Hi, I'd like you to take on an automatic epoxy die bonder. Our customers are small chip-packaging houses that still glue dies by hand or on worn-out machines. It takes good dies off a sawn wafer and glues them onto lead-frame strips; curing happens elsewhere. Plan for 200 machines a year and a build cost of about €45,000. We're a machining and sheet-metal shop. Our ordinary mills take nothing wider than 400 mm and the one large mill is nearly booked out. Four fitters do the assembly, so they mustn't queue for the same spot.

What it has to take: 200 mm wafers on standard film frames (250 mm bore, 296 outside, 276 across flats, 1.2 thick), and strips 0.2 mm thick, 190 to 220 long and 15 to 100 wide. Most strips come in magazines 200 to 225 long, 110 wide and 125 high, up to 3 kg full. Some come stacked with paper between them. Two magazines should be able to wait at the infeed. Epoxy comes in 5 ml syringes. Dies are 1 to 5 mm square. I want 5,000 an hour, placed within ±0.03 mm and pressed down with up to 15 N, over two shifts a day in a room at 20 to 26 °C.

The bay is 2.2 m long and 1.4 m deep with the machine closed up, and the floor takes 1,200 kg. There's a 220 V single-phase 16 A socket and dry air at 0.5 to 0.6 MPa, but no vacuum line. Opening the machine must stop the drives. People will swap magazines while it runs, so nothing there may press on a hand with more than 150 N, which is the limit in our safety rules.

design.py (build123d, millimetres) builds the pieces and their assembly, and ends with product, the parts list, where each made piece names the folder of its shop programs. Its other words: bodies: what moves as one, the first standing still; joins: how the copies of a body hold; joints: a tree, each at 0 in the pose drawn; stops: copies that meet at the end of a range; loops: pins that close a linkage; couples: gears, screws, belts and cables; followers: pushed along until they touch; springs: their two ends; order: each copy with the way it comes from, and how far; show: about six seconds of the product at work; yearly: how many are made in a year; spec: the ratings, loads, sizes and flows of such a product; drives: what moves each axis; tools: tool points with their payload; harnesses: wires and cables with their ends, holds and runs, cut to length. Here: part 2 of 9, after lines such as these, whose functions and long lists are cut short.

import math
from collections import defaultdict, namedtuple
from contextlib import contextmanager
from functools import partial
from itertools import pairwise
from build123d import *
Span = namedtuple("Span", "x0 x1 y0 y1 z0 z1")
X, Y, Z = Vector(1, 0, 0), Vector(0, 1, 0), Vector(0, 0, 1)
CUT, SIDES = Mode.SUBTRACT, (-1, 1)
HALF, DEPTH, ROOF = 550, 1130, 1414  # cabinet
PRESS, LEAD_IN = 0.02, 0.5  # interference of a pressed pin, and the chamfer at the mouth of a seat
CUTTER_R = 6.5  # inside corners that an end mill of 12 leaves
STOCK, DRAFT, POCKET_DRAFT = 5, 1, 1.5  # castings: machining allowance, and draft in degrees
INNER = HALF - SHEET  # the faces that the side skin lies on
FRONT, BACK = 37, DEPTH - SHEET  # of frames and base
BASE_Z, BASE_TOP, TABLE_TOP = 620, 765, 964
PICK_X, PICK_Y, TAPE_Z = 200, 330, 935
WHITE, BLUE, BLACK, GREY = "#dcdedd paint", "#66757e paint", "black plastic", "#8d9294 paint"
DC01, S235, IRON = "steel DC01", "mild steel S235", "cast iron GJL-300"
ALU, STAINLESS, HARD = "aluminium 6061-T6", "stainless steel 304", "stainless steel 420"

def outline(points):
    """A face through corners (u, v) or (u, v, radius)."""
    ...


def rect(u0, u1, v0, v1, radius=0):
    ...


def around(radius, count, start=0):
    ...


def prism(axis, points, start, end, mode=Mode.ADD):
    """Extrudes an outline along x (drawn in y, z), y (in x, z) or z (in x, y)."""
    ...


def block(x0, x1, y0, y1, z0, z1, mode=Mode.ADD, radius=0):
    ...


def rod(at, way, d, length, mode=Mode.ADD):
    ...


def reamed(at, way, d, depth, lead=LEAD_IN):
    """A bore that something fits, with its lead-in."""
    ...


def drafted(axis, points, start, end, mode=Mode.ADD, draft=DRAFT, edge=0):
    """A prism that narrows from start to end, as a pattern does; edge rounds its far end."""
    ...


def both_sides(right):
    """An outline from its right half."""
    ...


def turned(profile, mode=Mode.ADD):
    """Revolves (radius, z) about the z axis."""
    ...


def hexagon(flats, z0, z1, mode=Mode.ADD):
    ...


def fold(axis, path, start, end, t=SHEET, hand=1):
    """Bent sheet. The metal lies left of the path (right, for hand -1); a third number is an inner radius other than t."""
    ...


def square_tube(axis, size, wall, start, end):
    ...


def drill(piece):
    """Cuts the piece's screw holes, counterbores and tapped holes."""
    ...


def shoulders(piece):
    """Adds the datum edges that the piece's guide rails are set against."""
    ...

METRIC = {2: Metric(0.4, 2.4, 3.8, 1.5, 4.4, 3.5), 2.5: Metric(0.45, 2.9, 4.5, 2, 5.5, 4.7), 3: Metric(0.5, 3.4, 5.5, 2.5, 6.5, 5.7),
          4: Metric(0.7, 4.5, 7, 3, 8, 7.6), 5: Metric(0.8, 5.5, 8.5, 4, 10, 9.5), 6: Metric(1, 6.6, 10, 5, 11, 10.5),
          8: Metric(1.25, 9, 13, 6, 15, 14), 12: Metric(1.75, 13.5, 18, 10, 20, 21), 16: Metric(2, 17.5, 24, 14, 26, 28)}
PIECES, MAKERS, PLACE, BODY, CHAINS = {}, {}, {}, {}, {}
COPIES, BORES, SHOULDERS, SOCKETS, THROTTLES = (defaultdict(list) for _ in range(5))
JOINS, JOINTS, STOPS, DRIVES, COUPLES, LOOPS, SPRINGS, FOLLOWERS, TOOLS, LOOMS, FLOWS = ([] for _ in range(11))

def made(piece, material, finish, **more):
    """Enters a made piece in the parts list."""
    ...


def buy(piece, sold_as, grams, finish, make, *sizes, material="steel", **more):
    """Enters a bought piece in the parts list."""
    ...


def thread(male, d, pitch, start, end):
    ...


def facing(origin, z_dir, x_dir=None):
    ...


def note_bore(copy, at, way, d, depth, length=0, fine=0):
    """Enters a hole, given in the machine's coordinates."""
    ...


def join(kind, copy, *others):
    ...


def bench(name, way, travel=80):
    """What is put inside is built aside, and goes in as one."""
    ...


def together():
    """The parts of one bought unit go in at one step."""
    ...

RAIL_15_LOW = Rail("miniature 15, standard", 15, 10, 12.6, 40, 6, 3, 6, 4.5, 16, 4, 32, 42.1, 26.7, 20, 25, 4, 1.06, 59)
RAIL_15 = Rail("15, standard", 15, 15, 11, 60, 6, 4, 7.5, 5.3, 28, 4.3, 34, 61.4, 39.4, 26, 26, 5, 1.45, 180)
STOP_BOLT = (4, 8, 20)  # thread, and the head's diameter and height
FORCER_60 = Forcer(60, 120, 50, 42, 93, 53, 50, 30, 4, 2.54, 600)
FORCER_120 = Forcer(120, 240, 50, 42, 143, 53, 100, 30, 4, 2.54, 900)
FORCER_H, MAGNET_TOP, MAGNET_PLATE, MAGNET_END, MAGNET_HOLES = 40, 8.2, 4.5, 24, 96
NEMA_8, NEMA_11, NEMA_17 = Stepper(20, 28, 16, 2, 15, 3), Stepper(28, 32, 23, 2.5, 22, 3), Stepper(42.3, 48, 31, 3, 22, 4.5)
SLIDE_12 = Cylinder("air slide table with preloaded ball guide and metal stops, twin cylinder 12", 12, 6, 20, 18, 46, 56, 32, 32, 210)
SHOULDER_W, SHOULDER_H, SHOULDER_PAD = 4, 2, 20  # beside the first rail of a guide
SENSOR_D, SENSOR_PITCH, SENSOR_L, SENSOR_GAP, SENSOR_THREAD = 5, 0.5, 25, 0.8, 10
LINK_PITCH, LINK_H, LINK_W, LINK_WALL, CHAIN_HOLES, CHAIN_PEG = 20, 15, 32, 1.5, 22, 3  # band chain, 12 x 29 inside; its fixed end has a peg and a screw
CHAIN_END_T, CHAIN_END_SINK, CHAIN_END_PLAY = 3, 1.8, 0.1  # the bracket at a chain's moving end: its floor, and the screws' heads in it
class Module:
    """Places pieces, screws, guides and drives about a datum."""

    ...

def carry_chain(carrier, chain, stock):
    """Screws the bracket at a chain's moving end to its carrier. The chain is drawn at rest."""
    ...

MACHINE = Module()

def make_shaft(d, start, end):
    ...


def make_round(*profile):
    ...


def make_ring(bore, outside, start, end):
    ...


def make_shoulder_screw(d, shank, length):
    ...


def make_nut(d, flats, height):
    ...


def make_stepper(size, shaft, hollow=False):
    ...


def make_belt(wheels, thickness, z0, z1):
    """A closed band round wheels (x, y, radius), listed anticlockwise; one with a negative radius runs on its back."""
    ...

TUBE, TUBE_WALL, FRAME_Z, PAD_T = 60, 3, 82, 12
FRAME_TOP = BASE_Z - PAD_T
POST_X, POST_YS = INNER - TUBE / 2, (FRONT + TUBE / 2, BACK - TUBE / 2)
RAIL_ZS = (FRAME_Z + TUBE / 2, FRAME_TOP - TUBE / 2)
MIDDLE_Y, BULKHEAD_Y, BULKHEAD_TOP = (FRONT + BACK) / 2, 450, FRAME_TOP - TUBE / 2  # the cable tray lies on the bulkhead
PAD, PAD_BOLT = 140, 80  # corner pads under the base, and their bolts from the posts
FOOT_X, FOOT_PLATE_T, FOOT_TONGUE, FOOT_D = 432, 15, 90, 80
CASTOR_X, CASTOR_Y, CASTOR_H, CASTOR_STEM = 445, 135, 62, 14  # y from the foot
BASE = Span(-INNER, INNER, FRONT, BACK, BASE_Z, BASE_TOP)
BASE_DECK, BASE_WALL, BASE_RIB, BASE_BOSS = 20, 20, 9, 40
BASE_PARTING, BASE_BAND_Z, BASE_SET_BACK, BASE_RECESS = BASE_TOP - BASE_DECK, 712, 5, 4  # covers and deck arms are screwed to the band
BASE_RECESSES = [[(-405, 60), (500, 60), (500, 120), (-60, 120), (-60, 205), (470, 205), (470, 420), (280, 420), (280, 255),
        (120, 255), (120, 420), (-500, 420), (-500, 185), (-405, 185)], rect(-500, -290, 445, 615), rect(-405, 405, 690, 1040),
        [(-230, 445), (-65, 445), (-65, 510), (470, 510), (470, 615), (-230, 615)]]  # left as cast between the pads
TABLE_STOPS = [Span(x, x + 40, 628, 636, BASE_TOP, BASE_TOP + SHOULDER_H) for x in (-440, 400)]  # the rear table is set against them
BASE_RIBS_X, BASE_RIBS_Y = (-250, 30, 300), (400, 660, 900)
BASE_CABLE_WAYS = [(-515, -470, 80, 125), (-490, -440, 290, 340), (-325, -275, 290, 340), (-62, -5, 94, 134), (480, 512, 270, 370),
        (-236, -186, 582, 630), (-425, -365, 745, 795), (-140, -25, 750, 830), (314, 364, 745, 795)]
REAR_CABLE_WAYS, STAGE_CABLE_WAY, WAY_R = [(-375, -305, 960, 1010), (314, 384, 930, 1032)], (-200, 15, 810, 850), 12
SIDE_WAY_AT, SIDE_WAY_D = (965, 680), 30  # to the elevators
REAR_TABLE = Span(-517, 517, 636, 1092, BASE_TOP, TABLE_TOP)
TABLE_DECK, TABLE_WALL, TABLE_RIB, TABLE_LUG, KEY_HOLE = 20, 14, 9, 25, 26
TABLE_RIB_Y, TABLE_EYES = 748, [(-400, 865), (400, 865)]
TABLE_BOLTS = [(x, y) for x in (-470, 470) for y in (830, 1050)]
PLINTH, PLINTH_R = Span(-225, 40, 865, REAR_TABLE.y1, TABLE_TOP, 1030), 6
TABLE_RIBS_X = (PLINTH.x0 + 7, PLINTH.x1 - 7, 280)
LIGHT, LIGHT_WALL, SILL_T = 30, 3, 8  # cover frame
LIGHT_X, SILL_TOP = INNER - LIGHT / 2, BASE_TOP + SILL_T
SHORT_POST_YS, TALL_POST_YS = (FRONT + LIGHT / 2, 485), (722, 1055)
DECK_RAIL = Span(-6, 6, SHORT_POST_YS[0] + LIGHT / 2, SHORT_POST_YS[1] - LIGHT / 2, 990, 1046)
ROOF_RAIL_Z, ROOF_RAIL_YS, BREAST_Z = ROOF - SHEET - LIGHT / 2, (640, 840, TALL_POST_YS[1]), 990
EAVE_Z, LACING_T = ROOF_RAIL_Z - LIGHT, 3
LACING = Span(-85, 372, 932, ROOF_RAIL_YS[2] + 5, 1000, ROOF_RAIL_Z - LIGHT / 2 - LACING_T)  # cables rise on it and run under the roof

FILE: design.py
@made("Bulkhead rail", S235, WHITE)
def make_bulkhead_rail():
    half, low, wall = TUBE / 2, FRAME_TOP - TUBE, TUBE_WALL
    with BuildPart() as part:
        prism("x", rect(-half, half, low, BULKHEAD_TOP, 2 * wall), TUBE - INNER, INNER - TUBE)
        prism("x", rect(wall - half, half - wall, low + wall, BULKHEAD_TOP - wall, wall), TUBE - INNER, INNER - TUBE, CUT)
        drill("Bulkhead rail")
    return part.part


@made("Frame side rail", S235, WHITE)
def make_frame_side_rail():
    with BuildPart() as part:
        square_tube("y", TUBE, TUBE_WALL, FRONT + TUBE - MIDDLE_Y, BACK - TUBE - MIDDLE_Y)
        drill("Frame side rail")
    return part.part


@made("Frame pad", S235, WHITE)
def make_frame_pad():
    edge = 8 - TUBE / 2
    with BuildPart() as part:
        block(edge, edge + PAD, edge, edge + PAD, FRAME_TOP, BASE_Z, radius=8)
        drill("Frame pad")
    return part.part


@made("Foot plate", S235, WHITE)
def make_foot_plate():
    outer, half = INNER - FOOT_X - 12, FOOT_TONGUE / 2
    with BuildPart() as part:
        prism("z", [(-half, -46, 3), (half, -46, 3), (half, -18, 8), (outer, -18, 3), (outer, CASTOR_Y + 40, 3), (-half, CASTOR_Y + 40, 3)],
                -FOOT_PLATE_T / 2, FOOT_PLATE_T / 2)
        drill("Foot plate")
    return part.part


def make_levelling_foot():
    with BuildPart() as foot:
        turned([(0, 0), (FOOT_D / 2, 0), (FOOT_D / 2, 8), (30, 16), (13, 24), (8, 26), (8, 115), (0, 115)])
        hexagon(24, 26, 35)
    return foot.part


def make_castor():
    with BuildPart() as castor:
        rod((0, 0, 0), Z, 12, CASTOR_STEM)
        rod((0, 0, 0), -Z, 44, 10)
        for s in SIDES:
            prism("x", [(-12, -9), (14, -9), (22, 17 - CASTOR_H, 6), (4, 17 - CASTOR_H, 6)], 13 * s, 16 * s)
        rod((-13, 13, 25 - CASTOR_H), X, 50, 26)
    return castor.part


def bays(low, high, ribs, wall, rib):
    """The spans between the walls and ribs of a casting."""
    return zip([low + wall, *(r + rib / 2 for r in ribs)], [*(r - rib / 2 for r in ribs), high - wall])


def frame_corners():
    """Side, end and post of each corner."""
    return [(s, e, Vector(s * POST_X, y)) for s in SIDES for e, y in zip(SIDES, POST_YS)]


def pad_bolts():
    return [(post.X - s * PAD_BOLT, post.Y - e * PAD_BOLT) for s, e, post in frame_corners()]


def magnet_pocket(x, y, length, width, top, rail):
    """Sinks a magnet track so far that its coil ends level with the guide blocks."""
    return Span(x - length / 2 - 4, x + length / 2 + 4, y - width / 2 - 2, y + width / 2 + 2, top + rail.top - FORCER_H, top)


def base_pockets():
    x, y, z = WAFER_X_CHAIN
    return [magnet_pocket(PICK_X, PICK_Y + WAFER_X_MOTOR, WAFER_TRACK, FORCER_120.coil_w, BASE_TOP, RAIL_15),
            Span(PICK_X + x - 215, PICK_X + x + LINK_PITCH + 30, PICK_Y + y - CHAIN_TROUGH / 2, PICK_Y + y + CHAIN_TROUGH / 2, z, BASE_TOP)]


def base_casting():
    """A deck on walls and ribs, as it leaves the sand."""
    b, low, top, r = BASE, BASE_Z - STOCK, BASE_TOP + STOCK, BASE_BOSS / 2
    band, walls = (rect(b.x0 - k, b.x1 + k, b.y0 - k, b.y1 + k, 20) for k in (STOCK, -BASE_SET_BACK))
    with BuildPart() as casting:
        drafted("z", band, BASE_PARTING, top)
        drafted("z", band, BASE_PARTING, BASE_BAND_Z, edge=3)
        drafted("z", walls, BASE_PARTING, low)
        fillet(casting.faces().filter_by_position(Axis.Z, BASE_BAND_Z - 0.1, BASE_BAND_Z + 0.1)[0].inner_wires()[0].edges(), 4)
        for xs in bays(b.x0, b.x1, BASE_RIBS_X, BASE_WALL, BASE_RIB):
            for ys in bays(b.y0, b.y1, BASE_RIBS_Y, BASE_WALL, BASE_RIB):
                drafted("z", rect(*xs, *ys, 16), low, BASE_PARTING, CUT, POCKET_DRAFT, 8)
        with Locations(pad_bolts()):  # bosses for the frame's bolts below and the lifting eyes above
            add(make_round((0, low), (r, low), (r + 3.5, BASE_PARTING, 8), (r + 14, BASE_PARTING), (r + 14, BASE_PARTING + 2), (0, BASE_PARTING + 2)))
        for recess in BASE_RECESSES:
            drafted("z", [(*corner[:2], 12) for corner in recess], top, BASE_TOP - BASE_RECESS, CUT, 10, 3)
        for way in (*BASE_CABLE_WAYS, *REAR_CABLE_WAYS, WELL):
            drafted("z", rect(*way, WAY_R), top, BASE_PARTING, CUT, POCKET_DRAFT)
    return casting.part


@made("Base", IRON, GREY)
def make_base():
    with BuildPart() as part:
        add(base_casting())
        block(*BASE, Mode.INTERSECT)
        for pocket in base_pockets():
            block(*pocket, CUT, CUTTER_R)
        for stop in TABLE_STOPS:
            block(*stop)
        for s in SIDES:
            rod((s * INNER, *SIDE_WAY_AT), X * -s, SIDE_WAY_D, 2 * BASE_WALL, CUT)
        shoulders("Base")
        drill("Base")
    return part.part


def table_channels():
    """For the indexer's magnet tracks, and for the rolling loops of its cables."""
    t = REAR_TABLE
    return [magnet_pocket(0, INDEX_MOTOR_Y, t.x1 - t.x0, FORCER_60.coil_w, t.z1, RAIL_15_LOW), INDEX_TROUGH]


def cable_slots():
    c, (x0, x1) = INDEX_TROUGH, INDEX_DROP
    return [Span(g.middle + x0, g.middle + x1, c.y0 + 1, c.y1 - 1, c.z0 - 2 * TABLE_WALL, c.z0) for g in GRIPPERS]


def plinth_pockets():
    return [magnet_pocket(head.x, head.motor_y, DISPENSE_TRACK, FORCER_60.coil_w, PLINTH.z1, RAIL_15_LOW) for head in HEADS]


def table_pattern():
    t, p, c = REAR_TABLE, PLINTH, table_channels()[0]
    with BuildPart() as pattern:
        drafted("z", rect(t.x0, t.x1, t.y0 - STOCK - 2, t.y1, 14), t.z0 - STOCK, t.z1 + STOCK)
        drafted("z", rect(p.x0 - STOCK, p.x1 + STOCK, p.y0 - STOCK, p.y1 - 8, 10), t.z1, p.z1 + STOCK)
        fillet(pattern.faces().filter_by(Axis.Z).sort_by(Axis.Z)[1].inner_wires()[0].edges(), 3)
        drafted("z", rect(c.x0 - 20, c.x1 + 20, c.y0 + STOCK, c.y1 - STOCK, 10), t.z1 + STOCK, c.z0 + STOCK, CUT, POCKET_DRAFT, 5)
        for q in plinth_pockets():
            drafted("z", rect(q.x0 + STOCK, q.x1 - STOCK, q.y0 + STOCK, q.y1 - STOCK, 10), p.z1 + STOCK, q.z0 + STOCK, CUT, POCKET_DRAFT, 5)
    return pattern.part


def table_cores():
    """The rooms between walls and ribs."""
    t, p, low, rear = REAR_TABLE, PLINTH, REAR_TABLE.z0 - STOCK, REAR_TABLE.y1 - TABLE_WALL - 2
    (motors, cables), (first, second) = table_channels(), plinth_pockets()
    with BuildPart() as cores:
        for x0, x1 in bays(t.x0, t.x1, TABLE_RIBS_X, TABLE_WALL, TABLE_RIB):
            rooms = [(t.y0 + TABLE_WALL + 2, TABLE_RIB_Y - TABLE_RIB / 2, motors.z0 - TABLE_WALL),
                     (TABLE_RIB_Y + TABLE_RIB / 2, rear - 60, cables.z0 - TABLE_WALL), (cables.y1 + TABLE_WALL, rear, t.z1 - TABLE_DECK)]
            for y0, y1, roof in rooms:
                drafted("z", rect(x0, x1, y0, y1, 16), low, roof, edge=8)
        drafted("z", rect(p.x0 + 25, p.x1 - 25, p.y0 + TABLE_WALL, rear - 14, 16), t.z1 - TABLE_DECK, first.z0 - TABLE_WALL, edge=8)
        for room in ((first.x1 + TABLE_WALL, p.x1 - 28, p.y0 + TABLE_WALL + 3, second.y0 - TABLE_WALL),
                (p.x0 + 28, second.x0 - TABLE_WALL, first.y1 + TABLE_WALL, rear - 17)):  # beside the magnet tracks, the plinth's roof is thinner
            drafted("z", rect(*room, 16), t.z1 - TABLE_DECK, p.z1 - TABLE_DECK, edge=8)
        for x, y in TABLE_BOLTS:  # bolt lugs, reached through the deck
            lug = sorted((math.copysign(abs(x) - 22, x), math.copysign(t.x1, x)))
            drafted("z", rect(*lug, y - 32, y + 42, 8), low, t.z0 + TABLE_LUG + 2, CUT, edge=4)
    return cores.part


@made("Rear table", IRON, "nickel")
def make_rear_table():
    t, p = REAR_TABLE, PLINTH._replace(y1=DEPTH)
    with BuildPart() as part:
        block(*t)
        block(*p, radius=PLINTH_R)
        block(*p._replace(x1=BEAM.x0, z1=t.z1 + SHOULDER_H), radius=PLINTH_R)  # the bridge is set against this step
        add(table_pattern(), mode=Mode.INTERSECT)
        add(table_cores(), mode=CUT)
        for x, y in TABLE_BOLTS:
            rod((x, y, t.z1), -Z, KEY_HOLE, t.z1 - t.z0 - TABLE_LUG, CUT)
        for channel in table_channels():
            block(*channel, CUT)
        for way in (*REAR_CABLE_WAYS, STAGE_CABLE_WAY):
            block(*way, t.z1 - TABLE_DECK, t.z1, CUT, WAY_R)
        for slot in cable_slots():
            block(*slot, CUT, CUTTER_R)
        for pocket in plinth_pockets():
            block(*pocket, CUT, CUTTER_R)
        shoulders("Rear table")
        drill("Rear table")
    return part.part


@made("Sill bar", S235, WHITE)
def make_sill_bar():
    with BuildPart() as part:
        block(-LIGHT / 2, LIGHT / 2, FRONT, TALL_POST_YS[1] + LIGHT, BASE_TOP, SILL_TOP)
        drill("Sill bar")
    return part.part


@made("Short post", S235, WHITE)
def make_short_post():
    with BuildPart() as part:
        square_tube("z", LIGHT, LIGHT_WALL, SILL_TOP, DECK_RAIL.z1)
        drill("Short post")
    return part.part


@made("Tall post", S235, WHITE)
def make_tall_post():
    with BuildPart() as part:
        square_tube("z", LIGHT, LIGHT_WALL, SILL_TOP, EAVE_Z - LIGHT / 2)
        drill("Tall post")
    return part.part


@made("Deck rail", S235, WHITE)
def make_deck_rail():
    with BuildPart() as part:
        block(*DECK_RAIL)
        drill("Deck rail")
    return part.part


@made("Eave rail", S235, WHITE)
def make_eave_rail():
    with BuildPart() as part:
        square_tube("y", LIGHT, LIGHT_WALL, ROOF_RAIL_YS[0] - LIGHT / 2, ROOF_RAIL_YS[2] + LIGHT / 2)
        drill("Eave rail")
    return part.part


@made("Roof rail", S235, WHITE)
def make_roof_rail():
    with BuildPart() as part:
        square_tube("x", LIGHT, LIGHT_WALL, 0.5 - INNER, INNER - 0.5)
        drill("Roof rail")
    return part.part


@made("Breast rail", S235, WHITE)
def make_breast_rail():
    with BuildPart() as part:
        square_tube("x", LIGHT, LIGHT_WALL, LIGHT - INNER, INNER - LIGHT)
        drill("Breast rail")
    return part.part


@made("Strut lug", S235, WHITE)
def make_strut_lug():
    (y, z), top, rear = STRUT_FOOT, ROOF_RAIL_Z - LIGHT / 2, ROOF_RAIL_YS[0] + 10
    with BuildPart() as part:
        prism("x", [(rear, top), (y - 10, top, 6), (y - 10, z - 10, 6), (rear, z - 10, 6)], -3, 3)
        drill("Strut lug")
    return part.part


@made("Lacing strip", S235, WHITE)
def make_lacing_strip():
    s = LACING
    with BuildPart() as part:
        fold("y", [(s.x0, s.z1), (s.x1, s.z1), (s.x1, s.z0)], s.y0, s.y1, LACING_T)
        drill("Lacing strip")
    return part.part


def turned_to(side):
    """Pieces are drawn for the right side; the left ones are turned half round."""
    return Rot(0, 0, 90 - 90 * side)


def fit_frame():
    m = MACHINE
    with bench("frame", None):
        side_rails, posts = {}, {}
        for s in SIDES:
            with bench(f"frame side {s + 2}", X * s):
                posts[s, -1] = m.put("Frame post", at=Pos(s * POST_X, POST_YS[0]))
                for z in RAIL_ZS:
                    side_rails[s, z] = m.put("Frame side rail", Y, at=Pos(s * POST_X, MIDDLE_Y, z) * turned_to(s))
                posts[s, 1] = m.put("Frame post", Y, at=Pos(s * POST_X, POST_YS[1]))
            for z in RAIL_ZS:
                join("weld", side_rails[s, z], posts[s, -1], posts[s, 1])
            if s < 0:
                cross = {(y, z): m.put("Frame cross rail", X, at=Pos(0, y, z)) for y in POST_YS for z in RAIL_ZS}
                cross[BULKHEAD_Y, RAIL_ZS[0]] = m.put("Frame cross rail", X, at=Pos(0, BULKHEAD_Y, RAIL_ZS[0]))
                cross[BULKHEAD_Y, RAIL_ZS[1]] = m.put("Bulkhead rail", X, at=Pos(0, BULKHEAD_Y))
        for (y, z), rail in cross.items():
            join("weld", rail, *(side_rails[s, z] if y == BULKHEAD_Y else posts[s, SIDES[POST_YS.index(y)]] for s in SIDES))
        join("weld", m.put("Inlet plate", Y), *(cross[POST_YS[1], z] for z in RAIL_ZS))
        for s, e, post in frame_corners():
            pad = m.put("Frame pad", at=Pos(post) * Rot(0, 0, {(-1, -1): 0, (1, -1): 90, (1, 1): 180, (-1, 1): 270}[s, e]))
            plate = m.put("Foot plate", -Z, at=facing((s * FOOT_X, post.Y, FRAME_Z - FOOT_PLATE_T / 2), Z * (-s * e), X * s))
            join("weld", pad, side_rails[s, RAIL_ZS[1]], cross[post.Y, RAIL_ZS[1]])
            join("weld", plate, side_rails[s, RAIL_ZS[0]], cross[post.Y, RAIL_ZS[0]])
            note_bore(cross[post.Y, RAIL_ZS[0]], Vector(s * FOOT_X, post.Y, FRAME_Z), Z, 18, TUBE_WALL)
    under = FRAME_Z - FOOT_PLATE_T
    buy("Levelling foot", "machine foot M16, steel base 80, 1500 kg", 620, "zinc steel", make_levelling_foot,
            threads=[thread(True, 16, 2, (0, 0, 35), (0, 0, 115))])
    buy("Foot nut", "ISO4035 M16", 0, "zinc steel", make_nut, 16, 24, 8)
    buy("Castor", "low machine castor with stem M12, nylon wheel 50, 300 kg", 420, "zinc steel", make_castor,
            threads=[thread(True, 12, 1.75, (0, 0, 0), (0, 0, CASTOR_STEM))])
    for k, (s, e, post) in enumerate(frame_corners()):
        seat = Vector(s * CASTOR_X, post.Y - e * CASTOR_Y, under)
        m.put("Castor", -Z, at=Pos(seat))
        for d, at in ((12, seat), (16, Vector(s * FOOT_X, post.Y, under))):
            note_bore(COPIES["Foot plate"][k], at, Z, d, FOOT_PLATE_T, FOOT_PLATE_T)
        with bench(f"foot {k + 1}", -Z):
            m.put("Levelling foot", at=Pos(s * FOOT_X, post.Y))
            m.put("Foot nut", at=Pos(s * FOOT_X, post.Y, under - 8))


def fit_castings():
    m = MACHINE
    base = m.put("Base")
    for pad, (_, e, _), (x, y) in zip(COPIES["Frame pad"], frame_corners(), pad_bolts()):
        m.screws(12, {pad: PAD_T}, base, [(x, y, BASE_Z)], -Z, 100, way=[-Z * 110, Y * (200 * e)])
        note_bore(base, Vector(x, y, BASE_TOP), -Z, 16, 36, 30)  # for a lifting eye
    table = m.put("Rear table")
    m.screws(12, {table: TABLE_LUG}, base, [(x, y, BASE_TOP) for x, y in TABLE_BOLTS], Z, BASE_DECK)
    for x, y in TABLE_EYES:
        note_bore(table, Vector(x, y, TABLE_TOP), -Z, 16, TABLE_DECK, TABLE_DECK)


def fit_cover_frame():
    m = MACHINE
    with bench("cover frame", Z, 700):
        for s in SIDES:
            with bench(f"cover frame side {s + 2}", X * s):
                sill = m.put("Sill bar", at=Pos(s * LIGHT_X, 0))
                short = [m.put("Short post", at=Pos(s * LIGHT_X, y) * turned_to(s)) for y in SHORT_POST_YS]
                tall = [m.put("Tall post", at=Pos(s * LIGHT_X, y) * turned_to(s)) for y in TALL_POST_YS]
                join("weld", sill, *short, *tall)
                join("weld", m.put("Deck rail", at=Pos(s * (INNER - DECK_RAIL.x1), 0)), *short)
                join("weld", m.put("Eave rail", at=Pos(s * LIGHT_X, 0, EAVE_Z)), *tall)
            if s < 0:
                breast = m.put("Breast rail", X, at=Pos(0, SHORT_POST_YS[0], BREAST_Z))
            join("weld", breast, short[0])
        for y in ROOF_RAIL_YS:
            join("weld", m.put("Roof rail", at=Pos(0, y, ROOF_RAIL_Z)), *COPIES["Eave rail"])
        for s, x in zip(SIDES, STRUT_XS):
            join("weld", m.put("Strut lug", -Z, at=Pos(x + s * (STRUT_PIN / 2 + 3), 0)), "Roof rail-1")
        join("weld", m.put("Lacing strip", -Z), "Roof rail-3")
    for s, sill in zip(SIDES, COPIES["Sill bar"]):
        m.screws(8, {sill: SILL_T}, "Base-1", [(s * LIGHT_X, y, BASE_TOP) for y in (130, 980)], Z, 100)


# ---------------------------------------------------------------- wafer table and expander, about the pick point

HUB_BORE, BUMPER_D = 236, 31  # whichever way the table goes, the hub's bore meets the bumper
WAFER_OVERRUN = {"wafer x": 5, "wafer y": 9.5}  # the rails run on past that; those for y are as long as the bond head's
WAFER_REACH = (HUB_BORE - BUMPER_D) / 2
WAFER_TRAVEL, WAFER_RAILS, WAFER_TRACK = (-WAFER_REACH, WAFER_REACH), 150, 384
WAFER_CHANGE = (-68, -72)  # here the film frame slides out to the left, into the open bay under the hood
WAFER_X_BLOCKS, WAFER_Y_BLOCKS = (-100, 100), (-85, 85)
WAFER_X_MOTOR, WAFER_Y_MOTOR, WAFER_X_SCALE, WAFER_Y_SCALE = -90, -205, -182, -244
SADDLE = Span(-298, 172, -235, 235, BASE_TOP + RAIL_15.top, BASE_TOP + RAIL_15.top + 20)
SADDLE_SLOT, SADDLE_R = Span(-132, 132, -64, 78, *SADDLE[4:]), 10
WAFER_TABLE = Span(-254, 172, -172, 172, SADDLE.z1 + RAIL_15.top, SADDLE.z1 + RAIL_15.top + 18)
WAFER_CHAIN_R, WAFER_CHAIN_RUN, CHAIN_TROUGH = 28, 120, LINK_W + 3
WAFER_CHAIN_DROP = 2 * WAFER_CHAIN_R - CHAIN_END_T
WAFER_X_CHAIN, WAFER_Y_CHAIN = (SADDLE.x0 + 4, -216, SADDLE.z1 - WAFER_CHAIN_DROP), (-276, 0, WAFER_TABLE.z1 - WAFER_CHAIN_DROP)
SLEW_BORE, SLEW_D, SLEW_B = 254, 279.4, 12.7  # thin-section four-point bearing
SLEW_PLAY, SLEW_NIP = 0.08, 0.2  # both rings slide onto their seats and stand proud of them, so that the retainers clamp them
SLEW_TOP = WAFER_TABLE.z1 + SLEW_NIP
SLEW_Z, SLEW_INNER_LAND, SLEW_OUTER_LAND, RETAINER_T = SLEW_TOP - SLEW_B, 131, 136, 3
INNER_SCREWS, OUTER_SCREWS, RING_SCREWS = around(122.5, 4), around(145, 4, 45), around(125, 4, 30)
HUB_TEETH, PINION_TEETH, TURN_BELT_Z, TURN_BELT_W = 168, 20, 868, 9  # HTD 5M; six of the pinion's teeth are in mesh
HUB_R, PINION_R = (teeth * 5 / math.tau - 0.57 for teeth in (HUB_TEETH, PINION_TEETH))
HUB_NECK, HUB_BAND = 130, (TURN_BELT_Z - 1, TURN_BELT_Z + TURN_BELT_W + 1)
HTD_DEPTH, HTD_ROOT_R, HTD_TIP_R, HTD_FLANK = 2.2, 1.6, 0.5, 6  # pulley groove for HTD 5M; the flank in degrees
TURN_MOTOR_X, TURN_BRACKET, WAFER_TURN = -205.2, Span(-238, -162, -36, 36, 881, 887), 15  # the centres of a belt 950 long
TURN_FOOT = TURN_BRACKET._replace(x0=WAFER_TABLE.x0, x1=TURN_BRACKET.x0 + 13, z0=WAFER_TABLE.z1, z1=WAFER_TABLE.z1 + 7)
TURN_SCREWS, TURN_TAKE_UP = [(TURN_FOOT.x0 + 8, 29 * s) for s in SIDES], 2.5  # the bracket slides so far either way to tension the belt
TURN_SENSOR, EXPANDER_SENSOR = (-168, 22), (60, -141)
RING_BORE, RING_D, RING_FLANGE = 232, 240, 4
EXPANDER_DECK, EXPANDER_R = Span(-162, 151, -162, 162, 897, 905), 24
JACKS, JACK_TOP = [(127, -147), (127, 147), (-127, 147), (-127, -147)], 941  # the frame slides in between them
MOTOR_SINK, MOTOR_STEP, MOTOR_STEP_AT = 4, 7, (41, -59)  # the jacks' motor is let into the deck, and swings over a step in the table's corner
JACK_NUT_D, JACK_NUT_FLANGE, JACK_NUT_RIM = 10, 14, 2
JACK_TEETH, JACK_BELT_Z, JACK_BELT_W, JACK_BEARING = 24, EXPANDER_DECK.z1 + 3, 6, 16  # GT2; bearing 625
JACK_PULLEY_R = JACK_TEETH * 2 / math.tau - 0.25
ROLLER_AT, ROLLER_D, ROLLER_HUB, ROLLER_H, ROLLER_THROW = (-90, 152.3), 16, 11, 10, 2  # turned on its screw, it tensions the belt
EXPANDER_TRAVEL, PIN_SINK = (0, 11), 2  # at the top, the tape passes 3 over the ring
HOLDER, HOLDER_PINS = EXPANDER_DECK._replace(x0=-EXPANDER_DECK.x1, z0=921, z1=927), [(100, 146), (-100, -146)]
FILM_BORE, FILM_D, FILM_FLATS, FILM_T, FILM_SLOT, FILM_SLOT_H = 250, 296, 276, 1.2, 277.5, 2  # film frame 200
HOLDER_OPENING = Span(-139, 139, -133, 133, HOLDER.z0, HOLDER.z1)  # leaves a ledge under the front and rear flats of the frame
FILM_NOTCHES, NOTCH_Y, NOSE_R, NOSE_TIP, SLOT_END = (-60.4, 63.5), 126, 2.5, 129.2, 143  # two noses at the slot's end enter the frame's notches
FINGER_NOTCH, KEEPER_SCREWS = (-122, -60, 84, 106), [(70 * i, 150 * j) for i in SIDES for j in SIDES]
KEEPER_T, TAPE_R, TAPE_T, WAFER_T = 8, 132.5, 0.15, 0.725


def saddle_pockets():
    x, _, floor = WAFER_Y_CHAIN
    return [SADDLE_SLOT, magnet_pocket(WAFER_Y_MOTOR, 0, FORCER_120.track, WAFER_TRACK + 4, SADDLE.z1, RAIL_15),
            Span(x - CHAIN_TROUGH / 2, x + CHAIN_TROUGH / 2, -190, 220, floor, SADDLE.z1)]


@made("Wafer saddle", ALU, "black anodised aluminium")
def make_wafer_saddle():
    with BuildPart() as part:
        block(*SADDLE, radius=SADDLE_R)
        for pocket in saddle_pockets():
            block(*pocket, CUT, CUTTER_R)
        shoulders("Wafer saddle")
        drill("Wafer saddle")
    return part.part


@made("Wafer table", ALU, "black anodised aluminium")
def make_wafer_table():
    t, tongue = WAFER_TABLE, WAFER_Y_CHAIN[0] - LINK_W / 2  # the tongue carries the chain
    with BuildPart() as part:
        prism("z", [*rect(*t[:4], 20), (t.x0, 0, 11), (tongue, 0, 3), (tongue, -45, 3), (t.x0, -45, 11)], t.z0, t.z1)
        prism("z", [(MOTOR_STEP_AT[0], t.y0), (t.x1, t.y0), (t.x1, MOTOR_STEP_AT[1])], t.z1 - MOTOR_STEP, t.z1, CUT)
        rod((0, 0, t.z1), -Z, 2 * SLEW_OUTER_LAND, t.z1 - t.z0, CUT)
        reamed((0, 0, t.z1), -Z, SLEW_D + SLEW_PLAY, SLEW_B - SLEW_NIP)
        drill("Wafer table")
    return part.part


@made("Outer retainer", STAINLESS, "stainless steel")
def make_outer_retainer():
    with BuildPart() as part:
        turned(rect(SLEW_OUTER_LAND, 151, SLEW_TOP, SLEW_TOP + RETAINER_T))
        drill("Outer retainer")
    return part.part


@made("Inner retainer", STAINLESS, "stainless steel")
def make_inner_retainer():
    with BuildPart() as part:
        turned(rect(HUB_BORE / 2, SLEW_INNER_LAND, SLEW_Z - RETAINER_T, SLEW_Z))
        drill("Inner retainer")
    return part.part


def belt_grooves(radius, teeth, d, depth, z0, z1):
    """Round-bottomed grooves for a toothed belt."""
    groove = outline([(radius - depth, -d / 2, d / 2), (radius + 1, -d / 2), (radius + 1, d / 2), (radius - depth, d / 2, d / 2)])
    extrude([Pos(0, 0, z0) * Rot(0, 0, 360 * k / teeth) * groove for k in range(teeth)], z1 - z0, dir=Z, mode=CUT)


def hub_teeth():
    """The outline of the hub's toothed band: round roots, flaring flanks and rounded tips."""
    flank, corners = math.radians(HTD_FLANK), []
    root = HTD_ROOT_R * math.tan(math.pi / 4 - flank / 2)
    mouth = root + HTD_DEPTH * math.tan(flank)
    half = [(HUB_R - HTD_DEPTH, root, HTD_ROOT_R), (math.sqrt(HUB_R ** 2 - mouth ** 2), mouth, HTD_TIP_R)]
    for c, s in around(1, HUB_TEETH):
        corners += [(u * c - side * v * s, u * s + side * v * c, r) for side in SIDES for u, v, r in half[::side]]
    return corners


@made("Wafer hub", ALU, "aluminium")
def make_wafer_hub():
    seat, foot = (SLEW_BORE - SLEW_PLAY) / 2, SLEW_Z + SLEW_NIP
    (low, high), top = HUB_BAND, EXPANDER_DECK.z0
    with BuildPart() as part:
        turned([(0, foot), (seat - LEAD_IN, foot), (seat, foot + LEAD_IN), (seat, SLEW_TOP), (HUB_NECK, SLEW_TOP), (HUB_NECK, top), (0, top)])
        prism("z", hub_teeth(), low, high)
        rod((0, 0, foot), Z, HUB_BORE, top - foot, CUT)
        drill("Wafer hub")
    return part.part


def make_pulley(radius, teeth, groove, depth, width, hub):
    with BuildPart() as pulley:
        turned([(2.5, -1.5), (radius + 2, -1.5), (radius + 2, -0.5), (radius, -0.5), (radius, width + 0.5), (radius + 2, width + 0.5),
                (radius + 2, width + hub), (2.5, width + hub)])
        belt_grooves(radius, teeth, groove, depth, -0.5, width + 0.5)
    return pulley.part


def make_roller_hub():
    r = ROLLER_HUB / 2
    with BuildPart() as hub:
        turned([(0, 0), (r + 1, 0), (r + 1, 2), (r, 2), (r, ROLLER_H - 0.8), (r + 1, ROLLER_H - 0.8), (r + 1, ROLLER_H), (0, ROLLER_H)])
    return hub.part


def fit_roller(m, name, bed, seat, out, stock):
    sold_as, at = f"ball-bearing roller {ROLLER_D} on an eccentric hub", facing(seat, out)
    with together():
        hub = m.put(buy("Roller hub", sold_as, 5, "ground steel", make_roller_hub), out, BODY[bed], at)
        m.put(buy("Roller", sold_as, 6, "ground steel", make_ring, ROLLER_HUB + 0.1, ROLLER_D, 2.1, ROLLER_H - 0.9), out, name, at)
    m.screws(4, {hub: ROLLER_H}, bed, [seat + X * ROLLER_THROW], out, stock)
    m.joint(name, "hinge", BODY[bed], seat + out * (ROLLER_H / 2), out)


@made("Turn motor bracket", ALU, "aluminium")
def make_turn_motor_bracket():
    b = TURN_BRACKET
    with BuildPart() as part:
        block(*b)
        block(*TURN_FOOT)
        block(*TURN_FOOT._replace(x0=b.x0, z1=b.z0))
        with BuildSketch(Plane.XY.offset(TURN_FOOT.z0)):
            with Locations(TURN_SCREWS):
                SlotCenterToCenter(2 * TURN_TAKE_UP, METRIC[5].clear + 0.1)
        extrude(amount=TURN_FOOT.z1 - TURN_FOOT.z0, mode=CUT)
        reamed((TURN_MOTOR_X, 0, b.z1), -Z, NEMA_17.pilot + 0.1, b.z1 - b.z0)
        drill("Turn motor bracket")
    return part.part


@made("Expander deck", ALU, "aluminium")
def make_expander_deck():
    d, (x, y), r = EXPANDER_DECK, JACKS[0], EXPANDER_R
    half = NEMA_17.size / 2 + 0.35  # an ear carries the motor
    with BuildPart() as part:
        prism("z", [(d.x0, d.y0, 2 * r), (x - half - 10, d.y0, 12), (x - half, y - half, 5), (d.x1, y - half, 5), (d.x1, d.y1, r),
                (d.x0, d.y1, 2 * r)], d.z0, d.z1)
        rod((0, 0, d.z0), Z, RING_BORE, d.z1 - d.z0, CUT)
        block(x - half, d.x1 + r, d.y0 - r, y + half, d.z0, d.z0 + MOTOR_SINK, CUT, CUTTER_R)
        reamed((x, y, d.z0 + MOTOR_SINK), Z, NEMA_17.pilot + 0.1, d.z1 - d.z0 - MOTOR_SINK)
        for x, y in JACKS[1:]:
            reamed((x, y, d.z0), Z, JACK_BEARING - PRESS / 2, 5)
            rod((x, y, d.z0), Z, JACK_BEARING - 3, d.z1 - d.z0, CUT)
        drill("Expander deck")
    return part.part


@made("Expander ring", ALU, "dark grey anodised aluminium")
def make_expander_ring():
    z = EXPANDER_DECK.z1
    with BuildPart() as part:
        turned([(RING_BORE / 2, z), (131, z), (131, z + RING_FLANGE), (RING_D / 2, z + RING_FLANGE), (RING_D / 2, TAPE_Z, 2),
                (RING_BORE / 2, TAPE_Z, 1)])
        drill("Expander ring")
    return part.part


@made("Frame holder", ALU, "aluminium")
def make_frame_holder():
    with BuildPart() as part:
        block(*HOLDER, radius=EXPANDER_R)
        block(*HOLDER_OPENING, CUT, 20)
        for places, d in ((JACKS, JACK_NUT_D + 0.2), (HOLDER_PINS, 5.2)):
            for x, y in places:
                rod((x, y, HOLDER.z0), Z, d, HOLDER.z1 - HOLDER.z0, CUT)
        drill("Frame holder")
    return part.part


@made("Frame keeper", "steel C45", "nickel")
def make_frame_keeper():
    """The jacks' nuts pull it down on the film frame. Its slot is open to the left, and two fingertips reach the frame through the notches."""
    h, half, top = HOLDER, FILM_SLOT / 2, HOLDER.z1 + KEEPER_T
    noses = [corner for y in FILM_NOTCHES for corner in ((SLOT_END, NOSE_R - y, 3.5), (NOSE_TIP, NOSE_R - y, NOSE_R), (NOSE_TIP, -NOSE_R - y, NOSE_R),
            (SLOT_END, -NOSE_R - y, 3.5))]
    x0, x1, y0, y1 = FINGER_NOTCH
    with BuildPart() as part:
        block(*h[:4], h.z1, top, radius=EXPANDER_R)
        prism("z", [(h.x0, -half), (h.x0, half), (SLOT_END, half, EXPANDER_R), *noses, (SLOT_END, -half, EXPANDER_R)], h.z1, h.z1 + FILM_SLOT_H,
                CUT)  # slot for film frame 200
        rod((0, 0, h.z1), Z, FILM_BORE + 2, KEEPER_T, CUT)
        for s in SIDES:
            block(x0, x1, s * y0, s * y1, h.z1, top, CUT, 10)
        for x, y in JACKS:
            reamed((x, y, top), -Z, JACK_NUT_D - PRESS, KEEPER_T)
        for x, y in HOLDER_PINS:
            rod((x, y, top), -Z, 10, KEEPER_T, CUT)
        drill("Frame keeper")
    return part.part


def make_film_frame():
    with BuildPart() as frame:
        turned(rect(FILM_BORE / 2, FILM_D / 2, 0, FILM_T))
        block(-FILM_FLATS / 2, FILM_FLATS / 2, -FILM_FLATS / 2, FILM_FLATS / 2, 0, FILM_T, Mode.INTERSECT)
        for x in FILM_NOTCHES:
            prism("z", [(x, NOTCH_Y), (x + 7, 140), (x - 7, 140)], 0, FILM_T, CUT)
    return frame.part


def make_dicing_tape():
    edge, low = RING_D / 2, HOLDER.z1
    return make_round((0, TAPE_Z), (edge - 0.8, TAPE_Z), (edge + 4.4, low - TAPE_T), (TAPE_R, low - TAPE_T), (TAPE_R, low), (edge + 4.5, low),
            (edge - 0.7, TAPE_Z + TAPE_T), (0, TAPE_Z + TAPE_T))


def make_wafer():
    with BuildPart() as wafer:
        rod((0, 0, 0), Z, 200, WAFER_T)
        prism("z", [(0, -99), (-2, -101), (2, -101)], 0, WAFER_T, CUT)
    return wafer.part

def fit_wafer_table():
    m = Module(PICK_X, PICK_Y)
    stages = (("Wafer X", "wafer x", "Wafer saddle", SADDLE, X, Y, WAFER_X_BLOCKS, WAFER_X_MOTOR, WAFER_X_SCALE, BASE_DECK),
              ("Y axis", "wafer y", "Wafer table", WAFER_TABLE, Y, X, WAFER_Y_BLOCKS, WAFER_Y_MOTOR, WAFER_Y_SCALE, SADDLE.z1 - SADDLE.z0))
    bed, sunk = "Base-1", FORCER_H - RAIL_15.top
    for (title, axis, piece, span, along, across, spots, motor_at, scale_at, stock), chain_at, toward in zip(stages, (WAFER_X_CHAIN, WAFER_Y_CHAIN),
            (-X, Y)):
        floor, thickness = Z * (span.z0 - RAIL_15.top), span.z1 - span.z0
        m.joint(axis, "slide", BODY[bed], (0, 0, span.z0), along, WAFER_TRAVEL)
        guide = m.guide(title, axis, RAIL_15, bed, [floor + across * (s * WAFER_RAILS) for s in SIDES], along, Z, spots,
                [s * (WAFER_REACH + WAFER_OVERRUN[axis]) for s in SIDES], stock, stops=False)
        STOPS.extend({"joint": axis, "at": end, "between": ["Wafer hub-1", "Table bumper-1"]} for end in WAFER_TRAVEL)
        m.scale(bed, floor + across * scale_at, along, Z, [s * INDEX_STROKE / 2 for s in SIDES])  # the same tape as the indexer's
        chain = m.chain("Wafer", WAFER_CHAIN_R, bed, chain_at, toward, Z, (WAFER_CHAIN_RUN,) * 2, stock - floor.Z + chain_at[2], (False, True))
        motor = m.linear_motor(axis, FORCER_120, bed, floor + across * motor_at - Z * sunk, along, Z, WAFER_TRACK, 0, 500, stock - sunk)
        with bench(piece.lower(), [-toward * 50, Z * 160]):
            bed = m.put(piece, Z, axis)
            m.read_head(bed, floor + across * scale_at, along, Z, RAIL_15, thickness)
        m.on_blocks(bed, guide, thickness, 4.5 + MOTOR_STEP * (span is WAFER_TABLE))
        m.on_coil(bed, motor, thickness)
        carry_chain(bed, chain, thickness)
    table, turn, pitch = bed, "wafer turn", (SLEW_BORE + SLEW_D) / 4
    bearing, mid = "sealed four-point thin-section bearing 254 x 279.4 x 12.7", SLEW_Z + SLEW_B / 2
    with bench("wafer hub", Z, 120):
        hub = m.put("Wafer hub", Z, turn)
        with together():
            for piece, body, seat, r in (("Wafer bearing inner", turn, SLEW_BORE / 2, pitch - 0.05),
                    ("Wafer bearing outer", "wafer y", SLEW_D / 2, pitch + 0.05)):
                m.put(buy(piece, bearing, 360, "ground steel", make_round, (seat, SLEW_Z), (r, SLEW_Z), (r, mid - 2), (r + 2, mid), (r, mid + 2),
                        (r, SLEW_TOP), (seat, SLEW_TOP)), -Z, body)
        m.screws(3, {m.put("Inner retainer", -Z, turn): RETAINER_T + SLEW_NIP}, hub, [(x, y, SLEW_Z + SLEW_NIP) for x, y in INNER_SCREWS], -Z, 40)
    m.screws(3, {m.put("Outer retainer", Z, "wafer y"): RETAINER_T + SLEW_NIP}, table, [(x, y, WAFER_TABLE.z1) for x, y in OUTER_SCREWS], Z, 18)
    m.joint(turn, "hinge", "wafer y", (0, 0, mid), Z, (-WAFER_TURN, WAFER_TURN))
    b, face, sold_as = TURN_BRACKET, (TURN_MOTOR_X, 0, TURN_BRACKET.z1), "NEMA stepper motor 17, 42 x 48, 48 V, 0.55 N m"
    with bench("wafer turn drive", Z):
        bracket = m.put("Turn motor bracket", Z, "wafer y")
        with together():
            case = m.put(buy("Turn motor", sold_as, 345, "black paint", make_stepper, NEMA_17, 5), Z, "wafer y", facing(face, -Z))
            shaft = m.put(buy("Turn motor shaft", sold_as, 5, "ground steel", make_shaft, 5, -7, 24), Z, "turn pinion", facing(face, -Z))
        m.stepper(case, NEMA_17, bracket, face, -Z, b.z1 - b.z0, sunk=2)
        m.sensor(bracket, (*TURN_SENSOR, b.z1), Z, EXPANDER_DECK.z0 - b.z1 - SENSOR_GAP, b.z1 - b.z0)
        reach = (EXPANDER_DECK.x0 - STOP_BOLT[1] / 2) / math.cos(math.radians(WAFER_TURN))  # the deck's edge meets the bolt either way
        bolt = m.stop_bolt(bracket, (reach, 0, b.z1), Z, b.z1 - b.z0)
        STOPS.extend({"joint": turn, "at": s * WAFER_TURN, "between": ["Expander deck-1", bolt]} for s in SIDES)
        pinion = m.put(buy("Turn pinion", f"timing pulley HTD 5M, {PINION_TEETH} teeth, 9 mm belt, clamp hub, bore 5", 32, "aluminium",
                make_pulley, PINION_R, PINION_TEETH, 3.05, 2.2, TURN_BELT_W, 6, material="aluminium"), -Z, "turn pinion",
                facing((TURN_MOTOR_X, 0, TURN_BELT_Z + TURN_BELT_W), -Z))
    m.screws(5, {bracket: TURN_FOOT.z1 - TURN_FOOT.z0}, table, [(x, y, TURN_FOOT.z0) for x, y in TURN_SCREWS], Z, 18)
    belt = m.put(buy("Turn belt", "timing belt HTD 5M, 9 wide, 950 long", 32, "black rubber", make_belt, [(0, 0, HUB_R), (TURN_MOTOR_X, 0, PINION_R)],
            1.7, TURN_BELT_Z, TURN_BELT_Z + TURN_BELT_W, material="rubber"), None, "wafer y", in_place="wound")
    join("clamp", pinion, shaft)
    m.joint("turn pinion", "hinge", "wafer y", face, Z)
    COUPLES.append({"follows": "turn pinion", "drive": turn, "between": [pinion, hub], "belt": belt})
    DRIVES.append({"joint": turn, "by": [case, shaft], "rated": 2, "peak": 4, "speed": 90})
    fit_expander(m, hub)


def fit_expander(m, hub):
    """The tape's 3% of stretch takes 140 to 460 N. The screws are 31% efficient and lock themselves; 0.44 N m, less a tenth for belt and
    bearings, gives 770 N."""
    turn, d = BODY[hub], EXPANDER_DECK
    driven, idle = "NEMA 17 stepper 48 V 1.7 A, 0.55 N m, with lead screw 5 x 1 and bronze nut", "lead screw 5 x 1 with collar and bronze nut"
    reach, screws, pulleys = JACK_TOP - d.z0, [], []
    buy("Jack pulley", f"timing pulley GT2, {JACK_TEETH} teeth, 6 mm belt, clamp hub, bore 5", 7, "aluminium", make_pulley, JACK_PULLEY_R, JACK_TEETH,
            1.2, 0.75, JACK_BELT_W, 4.5, material="aluminium")
    with bench("expander deck", Z):
        deck = m.put("Expander deck", Z, turn)
        m.sensor(deck, (*EXPANDER_SENSOR, d.z1), Z, HOLDER.z0 - d.z1 - SENSOR_GAP, d.z1 - d.z0)
        for k, (x, y) in enumerate(JACKS):
            jack, at = f"jack {k + 1}", Pos(x, y, d.z0)
            if k == 0:
                at *= Pos(0, 0, MOTOR_SINK)
                with together():
                    case = m.put(buy("Expander motor", driven, 345, "black paint", make_stepper, NEMA_17, 5), -Z, turn, at)
                    screws.append(m.put(buy("Expander motor screw", driven, 8, "ground steel", make_shaft, 5, -7, reach - MOTOR_SINK), -Z, jack, at))
                m.stepper(case, NEMA_17, deck, at.position, Z, d.z1 - d.z0 - MOTOR_SINK)
            else:
                with together():
                    outer = m.put(buy("Jack bearing outer", "BEARING 625", 0, "ground steel", make_ring, 8.5, JACK_BEARING, 0, 5), -Z, turn, at)
                    inner = m.put(buy("Jack bearing inner", "BEARING 625", 0, "ground steel", make_ring, 5, 8.4, 0, 5), -Z, jack, at)
                join("press", outer, deck)
                screws.append(m.put(buy("Jack screw", idle, 7, "ground steel", make_round, (0, -2), (3.3, -2), (3.3, 0), (2.5, 0), (2.5, reach),
                        (0, reach)), -Z, jack, at))
                join("press", screws[k], inner)
            pulleys.append(m.put("Jack pulley", Z, jack, Pos(x, y, JACK_BELT_Z)))
            join("clamp", pulleys[k], screws[k])
            m.joint(jack, "hinge", turn, (x, y, d.z0), Z)
    m.screws(4, {deck: d.z1 - d.z0, m.put("Expander ring", Z, turn): RING_FLANGE}, hub, [(x, y, d.z0) for x, y in RING_SCREWS], Z, 40)
    wheels, (x, y) = [(*jack, JACK_PULLEY_R) for jack in JACKS], ROLLER_AT
    wheels.insert(2, (x, y, -ROLLER_D / 2))
    fit_roller(m, "tension roller", deck, Vector(x, y, d.z1), Z, d.z1 - d.z0)
    belt = m.put(buy("Expander belt", "timing belt GT2, 6 wide, 1146 long", 9, "black rubber", make_belt, wheels, 0.8, JACK_BELT_Z,
            JACK_BELT_Z + JACK_BELT_W, material="rubber"), None, turn, in_place="wound")
    holder = m.put("Frame holder", Z, "expander")
    shoulder = HOLDER.z1 + EXPANDER_TRAVEL[1] - d.z1 + PIN_SINK
    pin = buy("Holder pin", f"shoulder screw 5 x {shoulder}, M4 x 6", 6, "stainless steel", make_shoulder_screw, 4, 5, shoulder,
            threads=[thread(True, 4, 0.7, (0, 0, 0), (0, 0, -6))])
    pins = [m.stud(pin, 4, 6, deck, (x, y, d.z1 - PIN_SINK), Z, d.z1 - d.z0 - PIN_SINK, shoulder) for x, y in HOLDER_PINS]
    for x, y in HOLDER_PINS:
        note_bore(deck, m.point((x, y, d.z1)), -Z, METRIC[4].counterbore, PIN_SINK)
    STOPS.append({"joint": "expander", "at": EXPANDER_TRAVEL[1], "between": [holder, pins[0]]})
    m.joint("expander", "slide", turn, (0, 0, HOLDER.z0), Z, EXPANDER_TRAVEL)
    COUPLES.append({"follows": "jack 2", "drive": "expander", "ratio": -360, "between": [screws[1], "Jack nut-2"], "unit": True})
    COUPLES.extend({"follows": BODY[pulley], "drive": "jack 2", "between": [pulley, pulleys[1]], "belt": belt}
            for pulley in pulleys if pulley != pulleys[1])
    DRIVES.append({"joint": "expander", "by": [case, screws[0]], "rated": 770, "peak": 960, "speed": 5})
    tape = m.put(buy("Dicing tape", "dicing tape 265, stretched", 10, "#5b9bd0 plastic", make_dicing_tape, material="PVC", prop=True), Z, turn)
    wafer = m.put(buy("Wafer", "sawn wafer 200", 53, "#70757f plastic", make_wafer, material="silicon", prop=True), Z, turn,
            Pos(0, 0, TAPE_Z + TAPE_T))
    film = m.put(buy("Film frame", "film frame 200", 165, "stainless steel", make_film_frame, prop=True), Z, "expander",
            Pos(0, 0, HOLDER.z1) * Rot(0, 0, -90))
    join("rests", tape, "Expander ring-1")
    join("glue", wafer, tape)
    join("rests", film, holder)
    r, flange, length = JACK_NUT_D / 2, JACK_NUT_FLANGE / 2, HOLDER.z1 + KEEPER_T - HOLDER.z0
    with bench("frame keeper", Z):
        keeper = m.put("Frame keeper", Z, "expander")
        for x, y in JACKS:
            nut = buy("Jack nut", idle, 8, "bronze", make_round, (2.55, 0), (r, 0), (r, length),
                    (flange, length), (flange, length + JACK_NUT_RIM), (2.55, length + JACK_NUT_RIM), material="bronze")
            join("press", m.put(nut, Z, "expander", Pos(x, y, HOLDER.z0)), keeper)
    m.screws(3, {keeper: KEEPER_T}, holder, [(x, y, HOLDER.z1) for x, y in KEEPER_SCREWS], Z, 6)
    TOOLS.append({"on": "Expander ring-1", "at": [PICK_X, PICK_Y, TAPE_Z], "payload_kg": 0.3})


# ---------------------------------------------------------------- ejector, about the pick point

WELL, EJECTOR_STROKE = (PICK_X - 42, PICK_X + 42, PICK_Y - 37, PICK_Y + 52), 10
EJECTOR_BODY = Span(-22, 22, -14, 14, 773, 813)
EJECTOR_LEG = Span(-34, 34, SLIDE_12.high / 2, 30, 688, 758)  # it hangs in the well from two wings
EJECTOR_WING, WING_SCREW = Span(24, 72, -12, EJECTOR_LEG.y1, BASE_TOP, BASE_TOP + 13), (57, 6)
ADJUSTER_D, ADJUSTER_THROW, ADJUSTER_HEAD = 12, 1.5, 4  # an eccentric sets the needle under the collet in x; in y the bond head is taught
STOP_YOKE, YOKE_LEG, YOKE_BEAM = Span(-25, 25, -60, 74, BASE_TOP, 839), 20, 14  # stands over the ejector without touching it
YOKE_COLLAR_D, YOKE_BORE, BUMPER_H = 23, 19, 32
COLUMN_WAIST = (14, 880)  # diameter, and how high it goes
CAM_Z, CAM_D, CAM_THROW, CAM_YS = 789, 14, 1.5, (-5, 9)
ROD_D, ROD_PLAY, ROD_FOOT, ROD_TOP = 5, 0.04, CAM_Z - CAM_THROW + CAM_D / 2, 918
CLIP_GROOVE, SEAL_GROOVE = (4, 796.25, 797), (3.3, 809.5, 810.9)  # in the push rod: diameter, from, to
COLUMN_D, COLUMN_FLANGE, COLUMN_SINK, SPIGOT_D, SPRING_SEAT = 18, 10, 5, 10, 807
COLUMN_BORE, COLUMN_FLOOR, COLUMN_GUIDE = 9, 816.5, 18  # the vacuum rises round the push rod; the needle holder runs in the top of the bore
CAP_Z, CAP_TOP, CAP_ROOF, CAP_THREAD, CAP_PITCH, CAP_SEAL = 903, TAPE_Z - 0.1, 1.5, 14, 1, 2.2  # the O-ring's groove lies under the thread
COLUMN_TOP, CAP_TAPPED, CAP_HOLES, CAP_GROOVE, VACUUM_HOLE = CAP_Z + 8, (CAP_Z + 3, CAP_Z + 10), 4, 0.3, 1
NEEDLE_HOLDER, HOLDER_FLATS, NEEDLE_D, NEEDLE_GRIP = (897, 926), 7.2, 0.7, 4
EJECTOR_SPRING = {"wire": 0.7, "outer": 8, "active_coils": 4, "free_length": 14, "fitted_length": SPRING_SEAT - CLIP_GROOVE[2], "ends": "closed"}


@made("Ejector bracket", ALU, "aluminium")
def make_ejector_bracket():
    g, w, (x, y) = EJECTOR_LEG, EJECTOR_WING, WING_SCREW
    with BuildPart() as part:
        prism("y", both_sides([(g.x1, g.z0), (g.x1, w.z0, CUTTER_R), (w.x1, w.z0), (w.x1, w.z1), (w.x0, w.z1), (w.x0, g.z1, CUTTER_R)]), g.y0, g.y1)
        for s in SIDES:
            block(s * w.x0, s * w.x1, *w[2:])
        with BuildSketch(Plane.XY.offset(w.z0)):
            with Locations((-x, y)):
                SlotCenterToCenter(2 * ADJUSTER_THROW, METRIC[6].clear)
            with Locations((x, y)):
                SlotCenterToCenter(2 * ADJUSTER_THROW + 1, ADJUSTER_D + 0.05, rotation=90)
        extrude(amount=w.z1 - w.z0, mode=CUT)
        drill("Ejector bracket")
    return part.part


def make_adjuster(length):
    with BuildPart() as bush:
        rod((0, 0, 0), -Z, ADJUSTER_D, length)
        hexagon(19, 0, ADJUSTER_HEAD)
        rod((0, ADJUSTER_THROW, ADJUSTER_HEAD), -Z, METRIC[6].clear, length + ADJUSTER_HEAD, CUT)
    return bush.part


@made("Stop yoke", ALU, "aluminium")
def make_stop_yoke():
    """Its collar carries the wafer table's bumper. The table's 3.5 J at full speed press that in by 2 with 4.5 kN; the ejector has 4.5 of room."""
    y, under = STOP_YOKE, STOP_YOKE.z1 - YOKE_BEAM
    with BuildPart() as part:
        prism("x", [(y.y0, y.z0), (y.y0 + YOKE_LEG, y.z0), (y.y0 + YOKE_LEG, under, 8.5), (y.y1 - YOKE_LEG, under, 8.5),
                (y.y1 - YOKE_LEG, y.z0), (y.y1, y.z0), (y.y1, y.z1), (y.y0, y.z1)], y.x0, y.x1)
        rod((0, 0, y.z1), Z, YOKE_COLLAR_D, BUMPER_H)
        rod((0, 0, under), Z, YOKE_BORE, YOKE_BEAM + BUMPER_H, CUT)
        drill("Stop yoke")
    return part.part


@made("Ejector body", ALU, "aluminium")
def make_ejector_body():
    b = EJECTOR_BODY
    with BuildPart() as part:
        block(*b)
        reamed((0, b.y1, CAM_Z), -Y, NEMA_11.pilot + 0.1, b.y1 - b.y0)
        reamed((0, 0, b.z1), -Z, SPIGOT_D, b.z1 - CAM_Z)
        drill("Ejector body")
    return part.part


@made("Ejector cam", HARD, "ground steel")
def make_ejector_cam():
    y0, y1 = CAM_YS
    with BuildPart() as part:
        rod((0, y0, CAM_Z - CAM_THROW), Y, CAM_D, y1 - y0)
        reamed((0, y1, CAM_Z), -Y, 5, y1 - y0)
        drill("Ejector cam")
    return part.part


@made("Push rod", HARD, "ground steel")
def make_push_rod():
    r = (ROD_D - ROD_PLAY) / 2
    with BuildPart() as part:
        turned([(0, ROD_FOOT), (r - 0.3, ROD_FOOT), (r, ROD_FOOT + 0.3), (r, ROD_TOP - 1), (r - LEAD_IN, ROD_TOP), (0, ROD_TOP)])
        for d, z0, z1 in (CLIP_GROOVE, SEAL_GROOVE):
            turned(rect(d / 2, r, z0, z1), CUT)
    return part.part


def coil_spring(spring):
    turned(rect(spring["outer"] / 2 - spring["wire"], spring["outer"] / 2, 0, spring["fitted_length"]))


@made("Ejector spring", "spring steel", "steel")
def make_ejector_spring():
    with BuildPart() as part:
        coil_spring(EJECTOR_SPRING)
    return part.part
